**Background**

Walkers and small groups who cook on a camping burner want to boil water and fry on the same trip. They carry a pot and a frying pan that do not fit together, with handles that catch in the rucksack. We want a cookware set for two or three people: a pot with a lid and a frying pan, packed as one unit in a cloth bag that we already buy.

**Goals**

- The pot holds at least 1.8 L to the brim and the pan at least 0.9 L.
- Pot and pan can be in use at the same time. Each is lifted and poured with one bare hand, straight off the flame.
- Whatever the hand holds stays where the user sets it when the vessel is tipped. Any moving part yields to less than 5 N.
- Food residue comes off with a soft cloth and a cup of water.
- Steam can always escape from the covered pot.

**Constraints**

- Mass: 600 g at most, without the bag.
- Packed size: 225 mm across and 115 mm high at most, everything included.
- Both vessels stand steadily on burner supports that span a 130 mm circle.
- Each vessel's lifting parts carry 1.5 times its brim-full weight without permanent deformation.
- Parts that the hand holds survive 150 °C beside the flame.
- Surfaces that touch food meet the European food-contact rules, and resist salt and acid food.
- Volume: 50,000 sets a year.
- Factory cost: 9 euros a set at most, for a shop price near 45 euros.

We are a general cookware maker, with wire forming, plastics and rubber moulding, die casting, presses, spinning lathes, welding, polishing, enamelling and coating lines. Our suppliers cover sheet, tube, wire, glass, fasteners, springs and packaging.

---

**What the hand has to lift**

I start with the weights. A pot of about 2.1 L holds 2.1 × 9.81 = 20.6 N of water, and with its metal I take 24 N. The pan, at 1 L, comes to 12 N. With the factor of 1.5 the lifting parts must carry 36 N and 18 N. The weight hangs at the vessel's axis and the hand is outside the wall, so the attachment sees a moment as well as a lift.

**Material, against 600 g and 9 euros**

Titanium would be lightest, but its sheet price rules it out at 9 euros a set. Stainless steel fails on mass: even at 0.5 mm it weighs 0.5 × 7.9 / (1.0 × 2.73) = 1.45 times as much as 1 mm aluminium, which is about 490 g for the two vessels alone. I choose 3003 aluminium, 1 mm for pot and pan and 0.8 mm for the lid. The pot's blank is about 310 mm across, so it weighs π/4 × 31² × 0.1 × 2.73 = 206 g.

Bare aluminium suffers from salt and acid food, so all three are hard anodised, 30 µm thick. Pot and pan also get a PTFE coat inside, for cleaning with little water.

**One stack under 115 mm**

The pan could ride on top of the lidded pot, but about 103 mm of pot and lid plus 44 mm of pan makes 147 mm. Standing the pot in the pan costs only the pan's 1 mm floor.

The pot gets a 168 mm bore and 96 mm height: π × 84² × 95 gives 2.1 L. The pan has a 173 mm bore and 44 mm height, for 1.0 L. The pot is 170 mm outside, so it has 3 mm of play on diameter. Rivet heads inside the pan stand 1 mm proud, which leaves 0.5 mm beside them when the pot is centred.

The bottom corners are 10 and 10.5 mm in radius. They leave flats of 150 and 154 mm, which cover the 130 mm supports. Both rims roll outward into beads, which stiffen the wall and hide the cut edge.

**Lifting with one hand, without a latch**

A loose gripper would be light, but two vessels in use at once need two, and grippers get lost. One folding handle on an upright hinge swings sideways under load unless a latch holds it. I use two folding handles per vessel. They swing toward each other until the backs of their grips meet, and one hand squeezes both. The hinges stand 46 mm apart on the pot and 44 mm on the pan, so wall and handles form a triangle that cannot swing. The far handle is the near one turned over, so each vessel needs only one handle design.

A straight handle reaching 112 mm from its hinge would make the folded pot about 262 mm across. I therefore bow legs and grips to a 104 mm radius, and they wrap round the wall. From folded to meeting, a pot handle turns 142° and a pan handle 139°.

**The hinge**

Each handle is a loop of 301 stainless spring wire, 3 mm for the pot and 2.5 mm for the pan. Its two ends turn in a raised channel of a bracket, which the vessel's wall closes. The wire bends outward at both ends of the channel and so cannot slide out.

At 36 N the pot's upper knees pull with 36 × 86.5 / 29.4 = 106 N together, 53 N a handle, and the lower knees press on the wall as hard. I estimate 490 MPa in the wire, where spring temper yields above 900 MPa, and 110 MPa in the bracket, against about 190 MPa. The pan's wire and bracket are still to be worked out, at frying heat. The brackets are 1.2 mm 5052-H32, anodised.

A detent would hold the handles but adds parts and cost, so the wire does it. Each knee and leg is bent 2° further inward than it sits (3° on the pan). That springs the ends aslant in the channel, and friction holds the handle. I estimate 80 to 105 N·mm, or 0.7 to 0.9 N at the tip. The handle's own weight gives less than 20 N·mm.

Welding the bracket on would save rivets. But it would have to precede the coating, whose cure the grips should not go through, and once the channel is closed the pot's loop would have to open by 27 mm to get in. So the bracket is riveted last, with its handles already in place. Three solid aluminium rivets hold it, and their shanks swell to seal the 4.2 mm holes. They are bought with a PTFE coat all over, because their heads lie in the food and bare aluminium would suffer there. Both vessels stack to 2.2 mm there, so one 4 × 8 rivet serves all six places.

Heights on the pot's wall are tight. Its lower wire legs clear the pan's rim by 1.8 mm, or 1.1 mm when the handles slide down, and the upper legs stay at least 3.5 mm below the pot's own bead.

**Keeping the hand cool**

The grips begin about 44 mm from the hinge, and that length of bare stainless wire conducts little heat. They are phenolic, which does not melt, moulded over the wire. The wire runs through both rails and the end bar, so steel bridges every long section, with 1.6 mm or more of plastic round it, except at a small recess in the end bar.

**A lid that cannot seal**

The lid's sloping wall enters the pot's mouth with 1 mm of play on diameter, and its bead lies on the pot's bead. There is no gasket, so steam leaves at the rim. The middle is dished 6.5 mm below a raised ring. This lowers the knob and gives fingertips 7.3 mm under its lobes.

The phenolic knob has a brass insert and takes an M4 × 8 stainless screw from below, over a fibre washer that keeps steam out. A pip pressed in the lid stops the knob from turning. The screw's head stays 1.5 mm above the table when the lid is put down.

**Making 50,000 sets**

This volume pays for press tools and moulds. The pot's draw ratio is about 310 / 169 = 1.8, so it takes two draws; the pan's is 1.4 and takes one. The lid is drawn in two steps, with sloping walls. Holes are pierced after drawing, and rims are curled before anodising, so that the oxide does not crack. The PTFE coat is a resin-bonded one that cures at 260 °C, so the walls keep most of the hardness they gain in drawing.

Brackets are blanked, formed, pierced, tumbled and anodised. Wires are bent on a wire former, with 1.5 diameters as the tightest radius. Grips and knob have 1.5° of draft. Rivets, screw, insert and washer are bought.

**Assembly**

1. Mould the grips on their wires.
2. Slip a handle over each end of the bracket, so that the wire's ends drop into the channels from behind.
3. Offer bracket and handles to the coated wall, put the rivets in from inside and upset them outside.
4. Seat the knob on its pip and screw it on.
5. Check swing, leaks and lid, then nest the set.

**Check against the brief**

- Capacity: met, 2.1 L against 1.8 L and 1.0 L against 0.9 L.
- Mass: met as drawn, 545 g against 600 g. The changes still to be made must fit in the 55 g left; their weight has to be worked out.
- Packed size: met as drawn, about 202 mm across the folded handles and 104 mm high, against 225 and 115 mm.
- Burner supports: the flats of 150 and 154 mm cover them, but by my estimate the empty pan misses steadiness and the empty pot barely meets it. On three supports an empty vessel tips over the line between two of them, 65 / 2 = 32.5 mm from its axis. With the handles out that way, I put its centre of mass at about 33 mm on the pan and 32 mm on the pot. Both need lighter handles or a heavier floor, to be worked out and then tested.
- Steam: met; nothing seals or clamps the lid.
- One-handed use of both vessels: met by layout; comfort to be tested.
- 1.5 times the load: missed to the letter. I estimate 190 to 200 MPa in the pot's wall under each lower knee, against a yield of about 130 MPa there. The dent should be about 0.001 mm and not grow. Rather than thicken the whole wall, before release I must put a backing strip between each bracket and its wall, thick enough to keep the wall under 130 MPa. That thickness has to be worked out, and with it a longer rivet; samples of both pot and pan must confirm it.
- Handles stay put and move under 5 N: to be tested. With every tolerance at its loosest the force may fall to 0.3 N.
- 150 °C: phenolic suits it; to be tested.
- Bare hand off the flame: missed on the pan, to be tested on the pot. I expect about 70 °C at the root of the pan's grip after hard frying. Plastic burns skin from about 60 °C in a minute's hold, so before release the pan's wires need a longer bare stretch ahead of the grip. How long has to be found by test, and it makes an empty pan tip more readily, so each length must also be tried on a burner with three supports, the handles pointing between two of them.
- Cleaning and food contact: to be tested on coated and riveted samples. Bare rivet heads would miss the resistance to salt and acid food, so theirs rests on the PTFE coat. Before release, trials must show that the coat survives the upsetting and, in the pan, the rubbing of the nested pot; until then that resistance is unproven.
- Cost: not costed; it must be worked out against the 9 euros before release. Aluminium, one handle design per vessel, one rivet size and no latch serve it.

The model does not yet have the backing strips and their longer rivets, the longer bare stretch on the pan's wires, or any change for steadiness.

One hazard stays open. With its partner folded away, a handle swings 38 to 39° past the meeting point, until its knees touch the wall, so a full vessel lifted by it alone can swing and spill when tipped. The hinge needs a latch against this, or the buyer must be asked whether a warning to lift by both grips will do. One trade-off remains: nothing locks the stack, so the bag must hold it together.

design.py (build123d, millimetres) builds the pieces and their assembly, and ends with product, the parts list, where each made piece names the folder of its shop programs. Its other words: bodies: what moves as one, the first standing still; joins: how the copies of a body hold; joints: a tree, each at 0 in the pose drawn; loose: taken away before the rest moves; stops: copies that meet at the end of a range; order: each copy with the way it comes from, and how far; show: about six seconds of the product at work; set: formed after fitting; carries: the load of its use; yearly: how many are made in a year; spec: the ratings, loads, sizes and flows of such a product.

FILE: design.py
"""Nesting camping pot and frying pan, with a lid and folding wire handles."""
from math import asin, atan2, cos, degrees, hypot, radians, sin, tan
from types import SimpleNamespace as Sizes

from build123d import *


# Vessels
SHEET = 1
CURL = 295  # degrees that a rim is rolled through
POT = Sizes(bore=168, height=96, corner=10, bead=5.5)  # 2.1 litres to the brim
PAN = Sizes(bore=173, height=44, corner=10.5, bead=4.5)  # 1 litre to the brim

# Lid: its underside from the middle outward, as (radius, height over the channel's floor)
LID_SHEET = 0.8
LID_BEAD, LID_RIM = 5.8, 89.2
DISH, RING, LID_WALL = 4.5, 11, 12.4  # heights of the dish's floor, the ring, and where the bead begins
LID_LINE = [(0, DISH), (31, DISH), (45.5, RING), (63.5, RING), (73.5, 0), (82.7, 0), (LID_RIM - LID_BEAD + LID_SHEET, LID_WALL)]
LID_RADII = [24, 8, 7, 2.4, 2.4]
LID_SINK = 9.25  # the channel's floor under the pot's top, when bead lies on bead
LID_HOLE = 4.5  # clears M4
PIP = Sizes(at=9, ball=6, height=1)  # pressed up into the knob's foot, so that the knob can't twist loose

# Knob
KNOB_D, KNOB_FOOT_D, KNOB_WAIST, KNOB_H = 50, 32.5, 12.5, 10.5
KNOB_LOBES, LOBE_ANGLE = 3, 38
KNOB_EDGE, KNOB_PARTING, KNOB_SEAM, KNOB_CROWN, KNOB_ROUND = 3.2, 8.3, 0.25, 0.4, 0.4
COVE_ANGLE = 80  # at which the cove under the lobes leaves the foot
INSERT = Sizes(d=6.3, length=8, depth=7, waist=5.3, groove=1.5)  # blind, knurled brass, moulded into the knob
SCREW = Sizes(d=4, pitch=0.7, length=8, head_d=7.6, head_h=2.2, rim=0.4, key=2.5, socket=1.3)  # ISO 7380 M4 x 8
WASHER = Sizes(d=9, hole=4.1, thick=0.8)  # fibre, keeps the steam from the insert
DRAFT = 1.5  # knob and grips

# Brackets: channel and rivet are degrees round the wall; ear is the end's two corners as (half width, height, radius);
# notch is (half floor, half mouth, depth)
PLATE = 1.2
CHANNEL_FLARE, CHANNEL_ROOT = 22, 2 * PLATE
CHANNEL_PLAY = 0.2  # over the wire, so that the bracket is riveted flat on the wall without strain
POT.bracket = Sizes(z=65.5, height=31, channel=15.5, rivet=25.5, rivet_rise=4.5, ear=[(46, 15.5, 10), (39, -15.5, 3.5)], notch=(8.5, 11.5, 4))
PAN.bracket = Sizes(z=23, height=21, channel=14.3, rivet=24.5, rivet_rise=0, ear=[(42.5, 10.5, 4), (42.5, -10.5, 4)], notch=(12.5, 15.5, 2))

# Rivets: solid 4 x 8 as set, the shank swollen to fill and seal its hole
RIVET_D, UPSET_D, UPSET_H = 4.2, 6.8, 2
RIVET_HEAD_D, RIVET_HEAD_H = 8, 1  # inside the vessel, low enough for the pot to pass

# Handle wires: a loop that runs through both rails and the end bar of its grip, with its two ends turned into the channel
BOW = 104  # radius of legs and grips, so that they fold round the wall
LEAD_R, LEAD_ANGLE = 25, 7  # a short tighter bend after the knee keeps a folded leg off the wall
BOW_ANGLE = 54.5  # as far as the end bar
END_GAP, END_CHAMFER = 4, 0.3  # between and on the two ends
# Knee and leg are each bent "free" degrees further in than they sit: the leg springs its end aslant in the channel, and friction holds the handle
POT.wire = Sizes(d=3, taper=5.5, free=2)
PAN.wire = Sizes(d=2.5, taper=4, free=3)
TOE_AT = 11  # degrees of bow before the leg's inward bend, which keeps the sprung knee at the channel's end and clear of the pan's rim
KNEE = 1.5
KNEE_IN = 0.8  # a knee begins so far inside the channel, whose end keeps the handle at its height

# Grips: bare is the degrees of bow before the root; bar is the cross bar's two edges, from the root
POT.grip = Sizes(bare=20.5, length=72, thick=6.5, root=38.5, tip=28.5, rail=8.5, bar=(4, 13), end=11.5, root_r=2.5, tip_r=5.5, dots_from=24.5, bar_dots=3)
PAN.grip = Sizes(bare=21, length=72, thick=6, root=28, tip=20.5, rail=7, bar=(3, 11.5), end=12, root_r=1.8, tip_r=3, dots_from=21.5, bar_dots=2)
BACK_ROUND, FACE_ROUND, WINDOW_R = 0.9, 0.35, 1.3
BAR_BACK_STEP, BAR_FACE_STEP = 1, 0.45
DOT_R, DOT_H, RAIL_DOTS, DOT_PITCH, DOT_ROWS, BAR_DOT_PITCH = 0.75, 0.3, 6, 4.5, 3, 4
RECESS_D, RECESS_DEPTH = 3.4, 0.4
REST_D = 1.5  # left in the recess by the pin that steadies the wire in the mould

POT.turn, POT.open = 0.5, (43.5, 24)
PAN.turn, PAN.open = 6, (36.5, 37)
KNOB_TURN = 85

# Headings: a grip lies on the wall; both grips meet for lifting; a handle swung right over meets the wall with its knees
POT.folded, POT.closed, POT.over = -103.5, 38.2, 76
PAN.folded, PAN.closed, PAN.over = -101.4, 37.7, 77

for v in (POT, PAN):
    v.wall = v.bore / 2 + SHEET
    v.pivot = v.wall + v.wire.d / 2
    v.line = [(0, 0), (v.wall, 0), (v.wall, v.height - v.bead / 2)]
    v.wire.bend = KNEE * v.wire.d
    v.wire.knee = v.bracket.height / 2 - KNEE_IN
PAN.place = Rot(Z=PAN.turn)
POT.place = Pos(Z=SHEET) * Rot(Z=POT.turn)
LID_Z = SHEET + POT.height - LID_SINK
DISH_Z = LID_Z + DISH
SCREW_Z = DISH_Z - WASHER.thick


def polar(radius, angle, z=0):
    return Vector(radius * cos(radians(angle)), radius * sin(radians(angle)), z)


def shell(line, radii, bead=None, sheet=SHEET):
    """A round shell of sheet from the line of its underside, with its rim rolled outward into a bead."""
    with BuildPart() as body:
        with BuildSketch(Plane.XZ):
            with BuildLine():
                wall = FilletPolyline(line, radius=radii)
                offset(amount=sheet, side=Side.LEFT)
            make_face()
            if bead:
                with BuildLine():
                    inner = JernArc(wall @ 1, wall % 1, bead / 2 - sheet, -CURL)
                    outer = JernArc(wall @ 1 + (wall % 1).rotate(Axis.Z, 90) * sheet, wall % 1, bead / 2, -CURL)
                    Line(inner @ 0, outer @ 0)
                    Line(inner @ 1, outer @ 1)
                make_face()
        revolve(axis=Axis.Z)
    return body.part


def rivet_planes(v):
    """The three rivets of a vessel, on its outer wall, looking outward."""
    b = v.bracket
    spots = [(-b.rivet, b.rivet_rise), (0, 0), (b.rivet, b.rivet_rise)]
    return [Plane(polar(v.wall, angle, b.z + rise), x_dir=(0, 0, 1), z_dir=polar(1, angle)) for angle, rise in spots]


def pierced(sheet, v):
    with BuildPart() as piece:
        add(sheet)
        with Locations(*rivet_planes(v)):
            Cylinder(RIVET_D / 2, 4 * PLATE, mode=Mode.SUBTRACT)
    return piece.part


def make_pot():
    return pierced(shell(POT.line, [POT.corner], POT.bead), POT)


def make_pan():
    return pierced(shell(PAN.line, [PAN.corner], PAN.bead), PAN)


def with_pip(sheet):
    centre = (PIP.at, 0, DISH + LID_SHEET + PIP.height - PIP.ball)
    with BuildPart() as lid:
        with Locations(centre):
            Sphere(PIP.ball)
            split(bisect_by=Plane.XY.offset(DISH + LID_SHEET / 2))
        add(sheet)
        with Locations(centre):
            Sphere(PIP.ball - LID_SHEET, mode=Mode.SUBTRACT)
    return lid.part


def make_lid():
    with BuildPart() as lid:
        add(with_pip(shell(LID_LINE, LID_RADII, LID_BEAD, LID_SHEET)))
        Hole(LID_HOLE / 2)
    return lid.part


def knob_body():
    r, foot = KNOB_D / 2, KNOB_FOOT_D / 2
    lean = tan(radians(DRAFT))
    with BuildPart() as knob:
        with BuildSketch(Plane.XZ):
            with BuildLine():
                top = Vector(r - KNOB_SEAM - (KNOB_H - KNOB_PARTING) * lean, KNOB_H)
                under = Vector(r - (KNOB_PARTING - KNOB_H + KNOB_EDGE) * lean, KNOB_H - KNOB_EDGE)
                Polyline((0, KNOB_H + KNOB_CROWN), (0, 0), (foot, 0))
                TangentArc((foot, 0), under, tangent=polar(1, COVE_ANGLE))
                Polyline(under, (r, KNOB_PARTING), (r - KNOB_SEAM, KNOB_PARTING), top)
                TangentArc((0, KNOB_H + KNOB_CROWN), top, tangent=(1, 0))
            make_face()
        revolve(axis=Axis.Z)
        # Finger hollows between the lobes, drafted both ways from the seam
        corner = polar(r, 180 / KNOB_LOBES - LOBE_ANGLE / 2)
        sag = corner.X - KNOB_WAIST
        hollow = (corner.Y ** 2 + sag ** 2) / (2 * sag)
        wider = hollow + KNOB_H * lean
        with Locations((0, 0, KNOB_PARTING)), PolarLocations(KNOB_WAIST + hollow, KNOB_LOBES, 180 / KNOB_LOBES):
            Cone(hollow + KNOB_SEAM, wider + KNOB_SEAM, KNOB_H, align=(Align.CENTER, Align.CENTER, Align.MIN), mode=Mode.SUBTRACT)
            Cone(wider, hollow, KNOB_H, align=(Align.CENTER, Align.CENTER, Align.MAX), mode=Mode.SUBTRACT)
        fillet(knob.faces().sort_by(Axis.Z)[-1].outer_wire().edges(), KNOB_ROUND)
        with Locations((PIP.at, 0, PIP.height - PIP.ball)):
            Sphere(PIP.ball, mode=Mode.SUBTRACT)
    return knob.part


def make_insert():
    with BuildPart() as insert:
        with BuildSketch(Plane.XZ):
            Rectangle(INSERT.d / 2, INSERT.length, align=Align.MIN)
            Rectangle(SCREW.d / 2, INSERT.depth, align=Align.MIN, mode=Mode.SUBTRACT)
            with Locations((INSERT.waist / 2, INSERT.length / 2)):
                Rectangle(INSERT.d, INSERT.groove, align=(Align.MIN, Align.CENTER), mode=Mode.SUBTRACT)
        revolve(axis=Axis.Z)
    return insert.part


def make_knob():
    with BuildPart() as knob:
        add(knob_body())
        add(make_insert(), mode=Mode.SUBTRACT)
        with BuildSketch():
            Circle(SCREW.d / 2)
        extrude(amount=INSERT.depth, mode=Mode.SUBTRACT)
    return knob.part


def bracket_section(v):
    """A ring of plate on the vessel's wall, with the two channels raised in it."""
    b, r = v.bracket, (v.wire.d + CHANNEL_PLAY) / 2
    apex = r / sin(radians(CHANNEL_FLARE))
    half = (apex + 2 * r) * tan(radians(CHANNEL_FLARE))
    with BuildSketch() as seat:
        with Locations(Rot(Z=180)):
            Circle(v.wall)
        with PolarLocations(v.wall + r, 2, -b.channel, 2 * b.channel, endpoint=True):
            Polygon((apex, 0), (-2 * r, half), (-2 * r, -half), align=None)
        fillet(seat.vertices().sort_by_distance((0, 0))[-2:], r)
        fillet([p for p in seat.vertices() if p.X > 0 and Vector(p).length < v.wall + 0.01], CHANNEL_ROOT)
    with BuildSketch() as ring:
        add(seat.sketch)
        offset(amount=PLATE)
        add(seat.sketch, mode=Mode.SUBTRACT)
    return ring.sketch


def bracket(v):
    b = v.bracket
    floor, mouth, depth = b.notch
    top = b.height / 2
    side = [(floor, top - depth, PLATE), (mouth, top, PLATE), *b.ear, (mouth, -top, PLATE), (floor, depth - top, PLATE)]
    corners = side + [(-y, z, r) for y, z, r in reversed(side)]
    with BuildPart() as plate:
        with BuildSketch(Plane.YZ.shift_origin((0, 0, b.z))) as outline:
            Polygon([(y, z) for y, z, _ in reversed(corners)], align=None)
            for y, z, r in corners:
                fillet(outline.vertices().sort_by_distance((y, z))[0], r)
        extrude(amount=v.bore)
        extrude(bracket_section(v), v.height, mode=Mode.INTERSECT)
    return pierced(plate.part, v)


def make_pot_bracket():
    return bracket(POT)


def make_pan_bracket():
    return bracket(PAN)


def make_rivet():
    """z = 0 is the vessel's outer wall; the domed head is inside, the upset one outside, and both are bedded on the curved sheets."""
    crown, top = (0, -SHEET - RIVET_HEAD_H), PLATE + UPSET_H
    with BuildPart() as rivet:
        with BuildSketch(Plane.XZ) as half:
            with BuildLine():
                Polyline((RIVET_HEAD_D / 2, -SHEET), (UPSET_D / 2, 0), (UPSET_D / 2, top), (0, top), crown)
                TangentArc(crown, (RIVET_HEAD_D / 2, -SHEET), tangent=(1, 0))
            make_face()
            fillet(half.vertices().group_by(Axis.Y)[-1].sort_by(Axis.X)[-1], UPSET_H / 4)
        revolve(axis=Axis.Z)
        with BuildSketch(Plane.YZ), Locations((0, -POT.wall)):
            Circle(POT.wall + PLATE)
            Circle(POT.wall - SHEET, mode=Mode.SUBTRACT)
        extrude(amount=RIVET_HEAD_D, both=True, mode=Mode.SUBTRACT)
        Cylinder(RIVET_D / 2, 2 * PLATE + SHEET / 2)
    return rivet.part


def leg_plane(v):
    """The sloping plane of a wire's upper leg, from the end of its knee."""
    w = v.wire
    up = Vector(0, 0, 1).rotate(Axis.Y, w.taper)
    return Plane(Vector(w.bend, 0, w.knee) + up * w.bend, x_dir=Vector(1, 0, 0).rotate(Axis.Y, w.taper), z_dir=up)


def wire_path(v):
    """The upper half of a wire: its end stands on the z axis; the leg leaves along +x, falls, bows toward -y and turns down the end bar."""
    w, down = v.wire, Vector(0, 0, -1)
    with BuildLine():
        end = Line((0, END_GAP / 2), (0, w.knee))
        knee = JernArc(end @ 1, end % 1, w.bend, -90 - w.taper)
        lead = JernArc((0, 0), (1, 0), LEAD_R, -LEAD_ANGLE)
        bow = JernArc(lead @ 1, lead % 1, BOW, -BOW_ANGLE)
    lead, bow = leg_plane(v) * lead, leg_plane(v) * bow
    turning = Plane(bow @ 1, x_dir=bow % 1, z_dir=(bow % 1).cross(down))
    corner = turning * JernArc((0, 0), (1, 0), w.bend, (bow % 1).get_angle(down))
    return [Plane.XZ * end, Plane.XZ * knee, lead, bow, corner, Line(corner @ 1, (corner @ 1).project_to_plane(Plane.XY))]


def wire(v):
    path = Wire([part.edge() for part in wire_path(v)])
    with BuildPart() as loop:
        with BuildSketch(Plane.XY.offset(END_GAP / 2)):
            Circle(v.wire.d / 2)
        sweep(path=path)
        chamfer(loop.faces().sort_by_distance((0, 0, 0))[0].edges(), END_CHAMFER)
        mirror(about=Plane.XY)
    return loop.part


def make_pot_wire():
    return wire(POT)


def make_pan_wire():
    return wire(PAN)


def grip_on_wire(v):
    """Where a grip sits on its wire: its middle lies on the legs' bow."""
    bow = wire_path(v)[3]
    middle = (v.grip.bare + degrees(asin(v.grip.length / 2 / BOW))) / BOW_ANGLE
    at, way = bow @ middle, bow % middle
    return Pos(at.X, at.Y) * Rot(Z=degrees(atan2(way.Y, way.X)))


def bowed_slab(face, back):
    """What lies between two offsets from a grip's bowed middle surface."""
    with BuildPart() as slab:
        with Locations((0, -BOW)):
            Cylinder(BOW + back, BOW, rotation=(0, 0, -90))
            Cylinder(BOW + face, BOW, rotation=(0, 0, -90), mode=Mode.SUBTRACT)
    return slab.part


def on_bow(x, z, rise):
    """A plane on a grip, rise outside its bowed middle surface, looking outward."""
    out = polar(1, 90 - degrees(asin(x / (BOW + rise))))
    return Plane(Vector(0, -BOW, z) + out * (BOW + rise), z_dir=out)


def edges_at(part, rise):
    """The edges that lie on one bowed face."""
    return [e for e in part.edges() if all(abs(hypot((e @ t).X, (e @ t).Y + BOW) - BOW - rise) < 0.01 for t in (0, 0.5, 1))]


def rest_pin(v):
    """The mould's pin, on which the wire rests in the middle of the end bar."""
    middle = Plane(grip_on_wire(v)).to_local_coords(wire_path(v)[-1] @ 1)
    with BuildPart() as pin:
        with BuildSketch(Plane(middle, z_dir=(0, -1, 0))):
            Circle(REST_D / 2)
        extrude(amount=v.grip.thick)
    return pin.part


def grip_body(v):
    """The root is at -x, the dotted back looks to +y, the hollow face to -y."""
    g = v.grip
    root, tip, half = -g.length / 2, g.length / 2, g.thick / 2
    window = tip - g.end
    depth = BOW - (BOW ** 2 - tip ** 2) ** 0.5 + g.thick
    base = Plane((0, -depth, 0), x_dir=(1, 0, 0), z_dir=(0, 1, 0))

    def edge(x):
        return (g.root + (g.tip - g.root) * (x - root) / g.length) / 2

    # Two rails and the end bar
    with BuildPart() as frame:
        with BuildSketch(base) as outline:
            side = [(root, edge(root) - g.rail), (root, edge(root)), (tip, edge(tip))]
            Polygon((window, edge(window) - g.rail), *side, *[(x, -z) for x, z in reversed(side)], (window, g.rail - edge(window)), align=None)
            for x, r in ((root, g.root_r), (window, WINDOW_R), (tip, g.tip_r)):
                fillet(outline.vertices().filter_by_position(Axis.X, x - 0.01, x + 0.01), r)
        extrude(amount=depth + g.thick, taper=DRAFT, dir=(0, 1, 0))
        add(bowed_slab(-half, half), mode=Mode.INTERSECT)
        fillet(edges_at(frame.part, half), BACK_ROUND)
        fillet(edges_at(frame.part, -half), FACE_ROUND)
    # The thinner cross bar
    bar_x = root + sum(g.bar) / 2
    with BuildPart() as bar:
        with BuildSketch(base), Locations((bar_x, 0)):
            Rectangle(g.bar[1] - g.bar[0], 2 * edge(bar_x) - g.rail)
        extrude(amount=depth + g.thick, taper=DRAFT)
        add(bowed_slab(BAR_FACE_STEP - half, half - BAR_BACK_STEP), mode=Mode.INTERSECT)
        fillet(edges_at(bar.part, half - BAR_BACK_STEP), BACK_ROUND)
    # Dots on the back, and the round recess over the wire in the end bar
    rail_x = [root + g.dots_from + i * DOT_PITCH for i in range(RAIL_DOTS)]
    sunk = half + DOT_H - DOT_R
    dots = [on_bow(x, way * (edge(x) - g.rail / 2 + row * DOT_ROWS / 2), sunk) for x in rail_x for way in (1, -1) for row in (1, -1)]
    dots += [on_bow(bar_x + p.position.X, p.position.Y, sunk - BAR_BACK_STEP) for p in GridLocations(DOT_ROWS, BAR_DOT_PITCH, 2, g.bar_dots)]
    with BuildPart() as body:
        add([frame.part, bar.part])
        with Locations(*dots):
            Sphere(DOT_R)
        with Locations(on_bow(rest_pin(v).center().X, 0, -half)):
            Cone(RECESS_D / 2 + RECESS_DEPTH / 2, RECESS_D / 2 - RECESS_DEPTH / 2, 2 * RECESS_DEPTH, mode=Mode.SUBTRACT)
    return body.part


def grip(v):
    with BuildPart() as moulding:
        add(grip_body(v))
        add([grip_on_wire(v).inverse() * wire(v), rest_pin(v)], mode=Mode.SUBTRACT)
    return moulding.part


def make_pot_grip():
    return grip(POT)


def make_pan_grip():
    return grip(PAN)


def make_screw():
    s = SCREW
    with BuildPart() as screw:
        with BuildSketch(Plane.XZ):
            with BuildLine():
                Polyline((0, s.head_h), (0, -s.length), (s.d / 2, -s.length), (s.d / 2, 0), (s.head_d / 2, 0), (s.head_d / 2, s.rim))
                Line((0, s.head_h), (s.d / 2, s.head_h))
                RadiusArc((s.d / 2, s.head_h), (s.head_d / 2, s.rim), s.d)
            make_face()
        revolve(axis=Axis.Z)
        with BuildSketch(Plane.XY.offset(s.head_h)):
            RegularPolygon(s.key / 2, 6, major_radius=False)
        extrude(amount=-s.socket, mode=Mode.SUBTRACT)
    return screw.part


def make_washer():
    with BuildPart() as washer:
        with BuildSketch():
            Circle(WASHER.d / 2)
            Circle(WASHER.hole / 2, mode=Mode.SUBTRACT)
        extrude(amount=WASHER.thick)
    return washer.part


def handle_places(v):
    """The near handle and the far one, which is the same handle turned over."""
    b = v.bracket
    near = Pos(polar(v.pivot, -b.channel, b.z)) * Rot(Z=v.open[0])
    far = Pos(polar(v.pivot, b.channel, b.z)) * Rot(Z=-v.open[1]) * Rot(X=180)
    return [v.place * near, v.place * far]


if __name__ == "__main__":
    rivet = make_rivet()
    pot_wire, pot_grip, pan_wire, pan_grip = make_pot_wire(), make_pot_grip(), make_pan_wire(), make_pan_grip()
    assembly = Compound(children=[
        PAN.place * make_pan(),  # Pan-1
        PAN.place * make_pan_bracket(),  # Pan bracket-1
        *[PAN.place * plane.location * rivet for plane in rivet_planes(PAN)],  # Rivet
        *[place * pan_wire for place in handle_places(PAN)],  # Pan wire
        *[place * grip_on_wire(PAN) * pan_grip for place in handle_places(PAN)],  # Pan grip
        POT.place * make_pot(),  # Pot-1
        POT.place * make_pot_bracket(),  # Pot bracket-1
        *[POT.place * plane.location * rivet for plane in rivet_planes(POT)],  # Rivet
        *[place * pot_wire for place in handle_places(POT)],  # Pot wire
        *[place * grip_on_wire(POT) * pot_grip for place in handle_places(POT)],  # Pot grip
        Pos(Z=LID_Z) * Rot(Z=KNOB_TURN) * make_lid(),  # Lid-1
        Pos(Z=DISH_Z + LID_SHEET) * Rot(Z=KNOB_TURN) * make_knob(),  # Knob-1
        Pos(Z=DISH_Z + LID_SHEET) * make_insert(),  # Knob insert-1
        Pos(Z=SCREW_Z) * make_washer(),  # Washer-1
        Pos(Z=SCREW_Z) * Rot(X=180) * make_screw(),  # Screw-1
    ])


def headed(name, v, heading):
    """The values of a vessel's two hinges at which both handles have that heading."""
    return {f"{name.lower()} {side}": heading - posed for side, posed in zip(SIDES, v.open)}


def hinges(name, v):
    """Each handle turns from folded (negative) to right over (positive), once its partner is folded out of its way."""
    folded, over = headed(name, v, v.folded), headed(name, v, v.over)
    return [{"name": joint, "type": "hinge", "on": name.lower(), "moves": f"{joint} handle",
             "at": place.position, "axis": [0, 0, 1 - 2 * i], "range": [folded[joint], over[joint]],
             "after": {partner: at for partner, at in folded.items() if partner != joint},
             "holds_by": [f"{name} wire-{i + 1}", f"{name} bracket-1"]}
            for i, (joint, place) in enumerate(zip(folded, handle_places(v)))]


def stops(name, v):
    return [{"joint": hinge["name"], "at": end, "between": pair}
            for i, hinge in enumerate(hinges(name, v), 1)
            for end, pair in zip(hinge["range"], ([f"{name} grip-{i}", f"{name}-1"], [f"{name} wire-{i}", f"{name}-1"]))]


def vessel_steps(name, v, rivets):
    """The handles are slipped over the bracket's ears, and the bracket is riveted on."""
    handles = [{"group": f"{name} handle {i}",
                "steps": [{"put": [f"{name} wire-{i}"]}, {"put": [f"{name} grip-{i}"], "from": polar(1, v.turn), "travel": 30}]} for i in (1, 2)]
    slipped = [{"put": [f"@{name} handle {i}"], "path": [polar(-13, v.turn), polar(60, v.turn + side)]} for i, side in ((1, -90), (2, 90))]
    return [{"put": [f"{name}-1"]},
            {"group": f"{name} hinge", "steps": [{"put": [f"{name} bracket-1"]}, *handles, *slipped]},
            {"put": [f"@{name} hinge"], "from": polar(1, v.turn), "travel": 30},
            *[{"put": [rivet], "from": -plane.z_dir.rotate(Axis.Z, v.turn), "travel": 10} for rivet, plane in zip(rivets, rivet_planes(v))]]


PAN_RIVETS, POT_RIVETS = ([f"Rivet-{i + first}" for i in range(3)] for first in (1, 4))
SIDES = ("near", "far")
HINGES = hinges("Pot", POT) + hinges("Pan", PAN)
ANODISED, NON_STICK, RED = "#6f6d6b anodised aluminium", "#656566 ptfe", "#5e1522 plastic"

product = {
    "name": "Nesting camping pot and frying pan",
    "yearly": 50000,

    "pieces": {
        "Pot": {"folder": "pot", "material": "aluminium 3003-H14", "finish": ANODISED, "inside": NON_STICK},
        "Pan": {"folder": "pan", "material": "aluminium 3003-H14", "finish": ANODISED, "inside": NON_STICK},
        "Lid": {"folder": "lid", "material": "aluminium 3003-H14", "finish": ANODISED},
        "Pot bracket": {"folder": "pot_bracket", "material": "aluminium 5052-H32", "finish": ANODISED},
        "Pan bracket": {"folder": "pan_bracket", "material": "aluminium 5052-H32", "finish": ANODISED},
        "Pot wire": {"folder": "pot_wire", "material": "stainless spring steel 301", "finish": "stainless steel"},
        "Pan wire": {"folder": "pan_wire", "material": "stainless spring steel 301", "finish": "stainless steel"},
        "Pot grip": {"folder": "pot_grip", "material": "bakelite", "finish": RED},
        "Pan grip": {"folder": "pan_grip", "material": "bakelite", "finish": RED},
        "Knob": {"folder": "knob", "material": "bakelite", "finish": RED},
        "Rivet": {"bought": "solid aluminium rivet 4 x 8, low mushroom head, PTFE-coated", "material": "aluminium 1050-H14", "finish": NON_STICK, "set": True},
        # Its knurl is left undrawn
        "Knob insert": {"bought": "blind knurled brass moulding insert M4 x 8", "material": "brass", "finish": "brass",
                        "threads": [{"male": False, "d": SCREW.d, "pitch": SCREW.pitch, "from": [0, 0, 0], "to": [0, 0, INSERT.depth]}]},
        "Screw": {"bought": "ISO7380 M4x8", "material": "stainless steel 304", "finish": "stainless steel"},
        "Washer": {"bought": "fibre sealing washer M4, 4.1 x 9 x 0.8", "material": "vulcanised fibre", "finish": "#8a3324 plastic", "grams": 0.05},
    },
    "bodies": {
        "pan": ["Pan-1", "Pan bracket-1", *PAN_RIVETS],
        "pot": ["Pot-1", "Pot bracket-1", *POT_RIVETS],
        "lid": ["Lid-1", "Knob-1", "Knob insert-1", "Washer-1", "Screw-1"],
        **{f"{name.lower()} {side} handle": [f"{name} wire-{i}", f"{name} grip-{i}"] for name in ("Pot", "Pan") for i, side in ((1, "near"), (2, "far"))},
    },
    "joins": [
        ["Knob-1", "Knob insert-1", "overmould"],
        *[[f"{name} grip-{i}", f"{name} wire-{i}", "overmould"] for name in ("Pot", "Pan") for i in (1, 2)],
        *[[rivet, held, "stake"] for name, rivets in (("Pot", POT_RIVETS), ("Pan", PAN_RIVETS))
          for rivet in rivets for held in (f"{name}-1", f"{name} bracket-1")],
    ],
    "joints": [
        {"name": "unstack", "type": "slide", "on": "pan", "moves": "pot", "at": [0, 0, SHEET], "axis": [0, 0, 1], "range": [0, 60], "loose": True},
        {"name": "uncover", "type": "slide", "on": "pot", "moves": "lid", "at": [0, 0, LID_Z], "axis": [0, 0, 1], "range": [0, 50], "loose": True},
        *HINGES,
    ],
    "stops": stops("Pot", POT) + stops("Pan", PAN),
    "order": [
        *vessel_steps("Pan", PAN, PAN_RIVETS),
        {"group": "pot", "steps": vessel_steps("Pot", POT, POT_RIVETS)},
        {"put": ["@pot"], "from": [0, 0, 1], "travel": 60},
        {"group": "knob", "steps": [{"put": ["Knob insert-1"]}, {"put": ["Knob-1"], "from": [0, 0, 1], "travel": 20}]},
        {"group": "lid", "steps": [
            {"put": ["Lid-1"]},
            {"put": ["@knob"], "from": [0, 0, 1], "travel": 20},
            *[{"put": [copy], "from": [0, 0, -1], "travel": 20} for copy in ("Washer-1", "Screw-1")]]},
        {"put": ["@lid"], "from": [0, 0, 1], "travel": 30},
    ],
    "show": [
        {"move": headed("Pot", POT, POT.folded) | headed("Pan", PAN, PAN.folded), "seconds": 1.5},
        {"move": headed("Pot", POT, POT.closed) | headed("Pan", PAN, PAN.closed), "seconds": 1.5},
        {"move": {"unstack": 60}, "seconds": 1},
        {"move": {"uncover": 50}, "seconds": 1},
        {"move": {"uncover": 0, "unstack": 0, **{hinge["name"]: 0 for hinge in HINGES}}, "seconds": 1.2},
    ],
    "carries": [{"on": ["Pot-1"], "newtons": 21}, {"on": ["Pan-1"], "newtons": 10}],
    "spec": {
        "grams": 545,
        # The weight of each vessel, full to the brim, shared by its two grips
        "loads": [{"on": f"{name} grip-{i}", "newtons": newtons / 2, "way": [0, 0, 1]} for name, newtons in (("Pot", 24), ("Pan", 12)) for i in (1, 2)],
    },
}
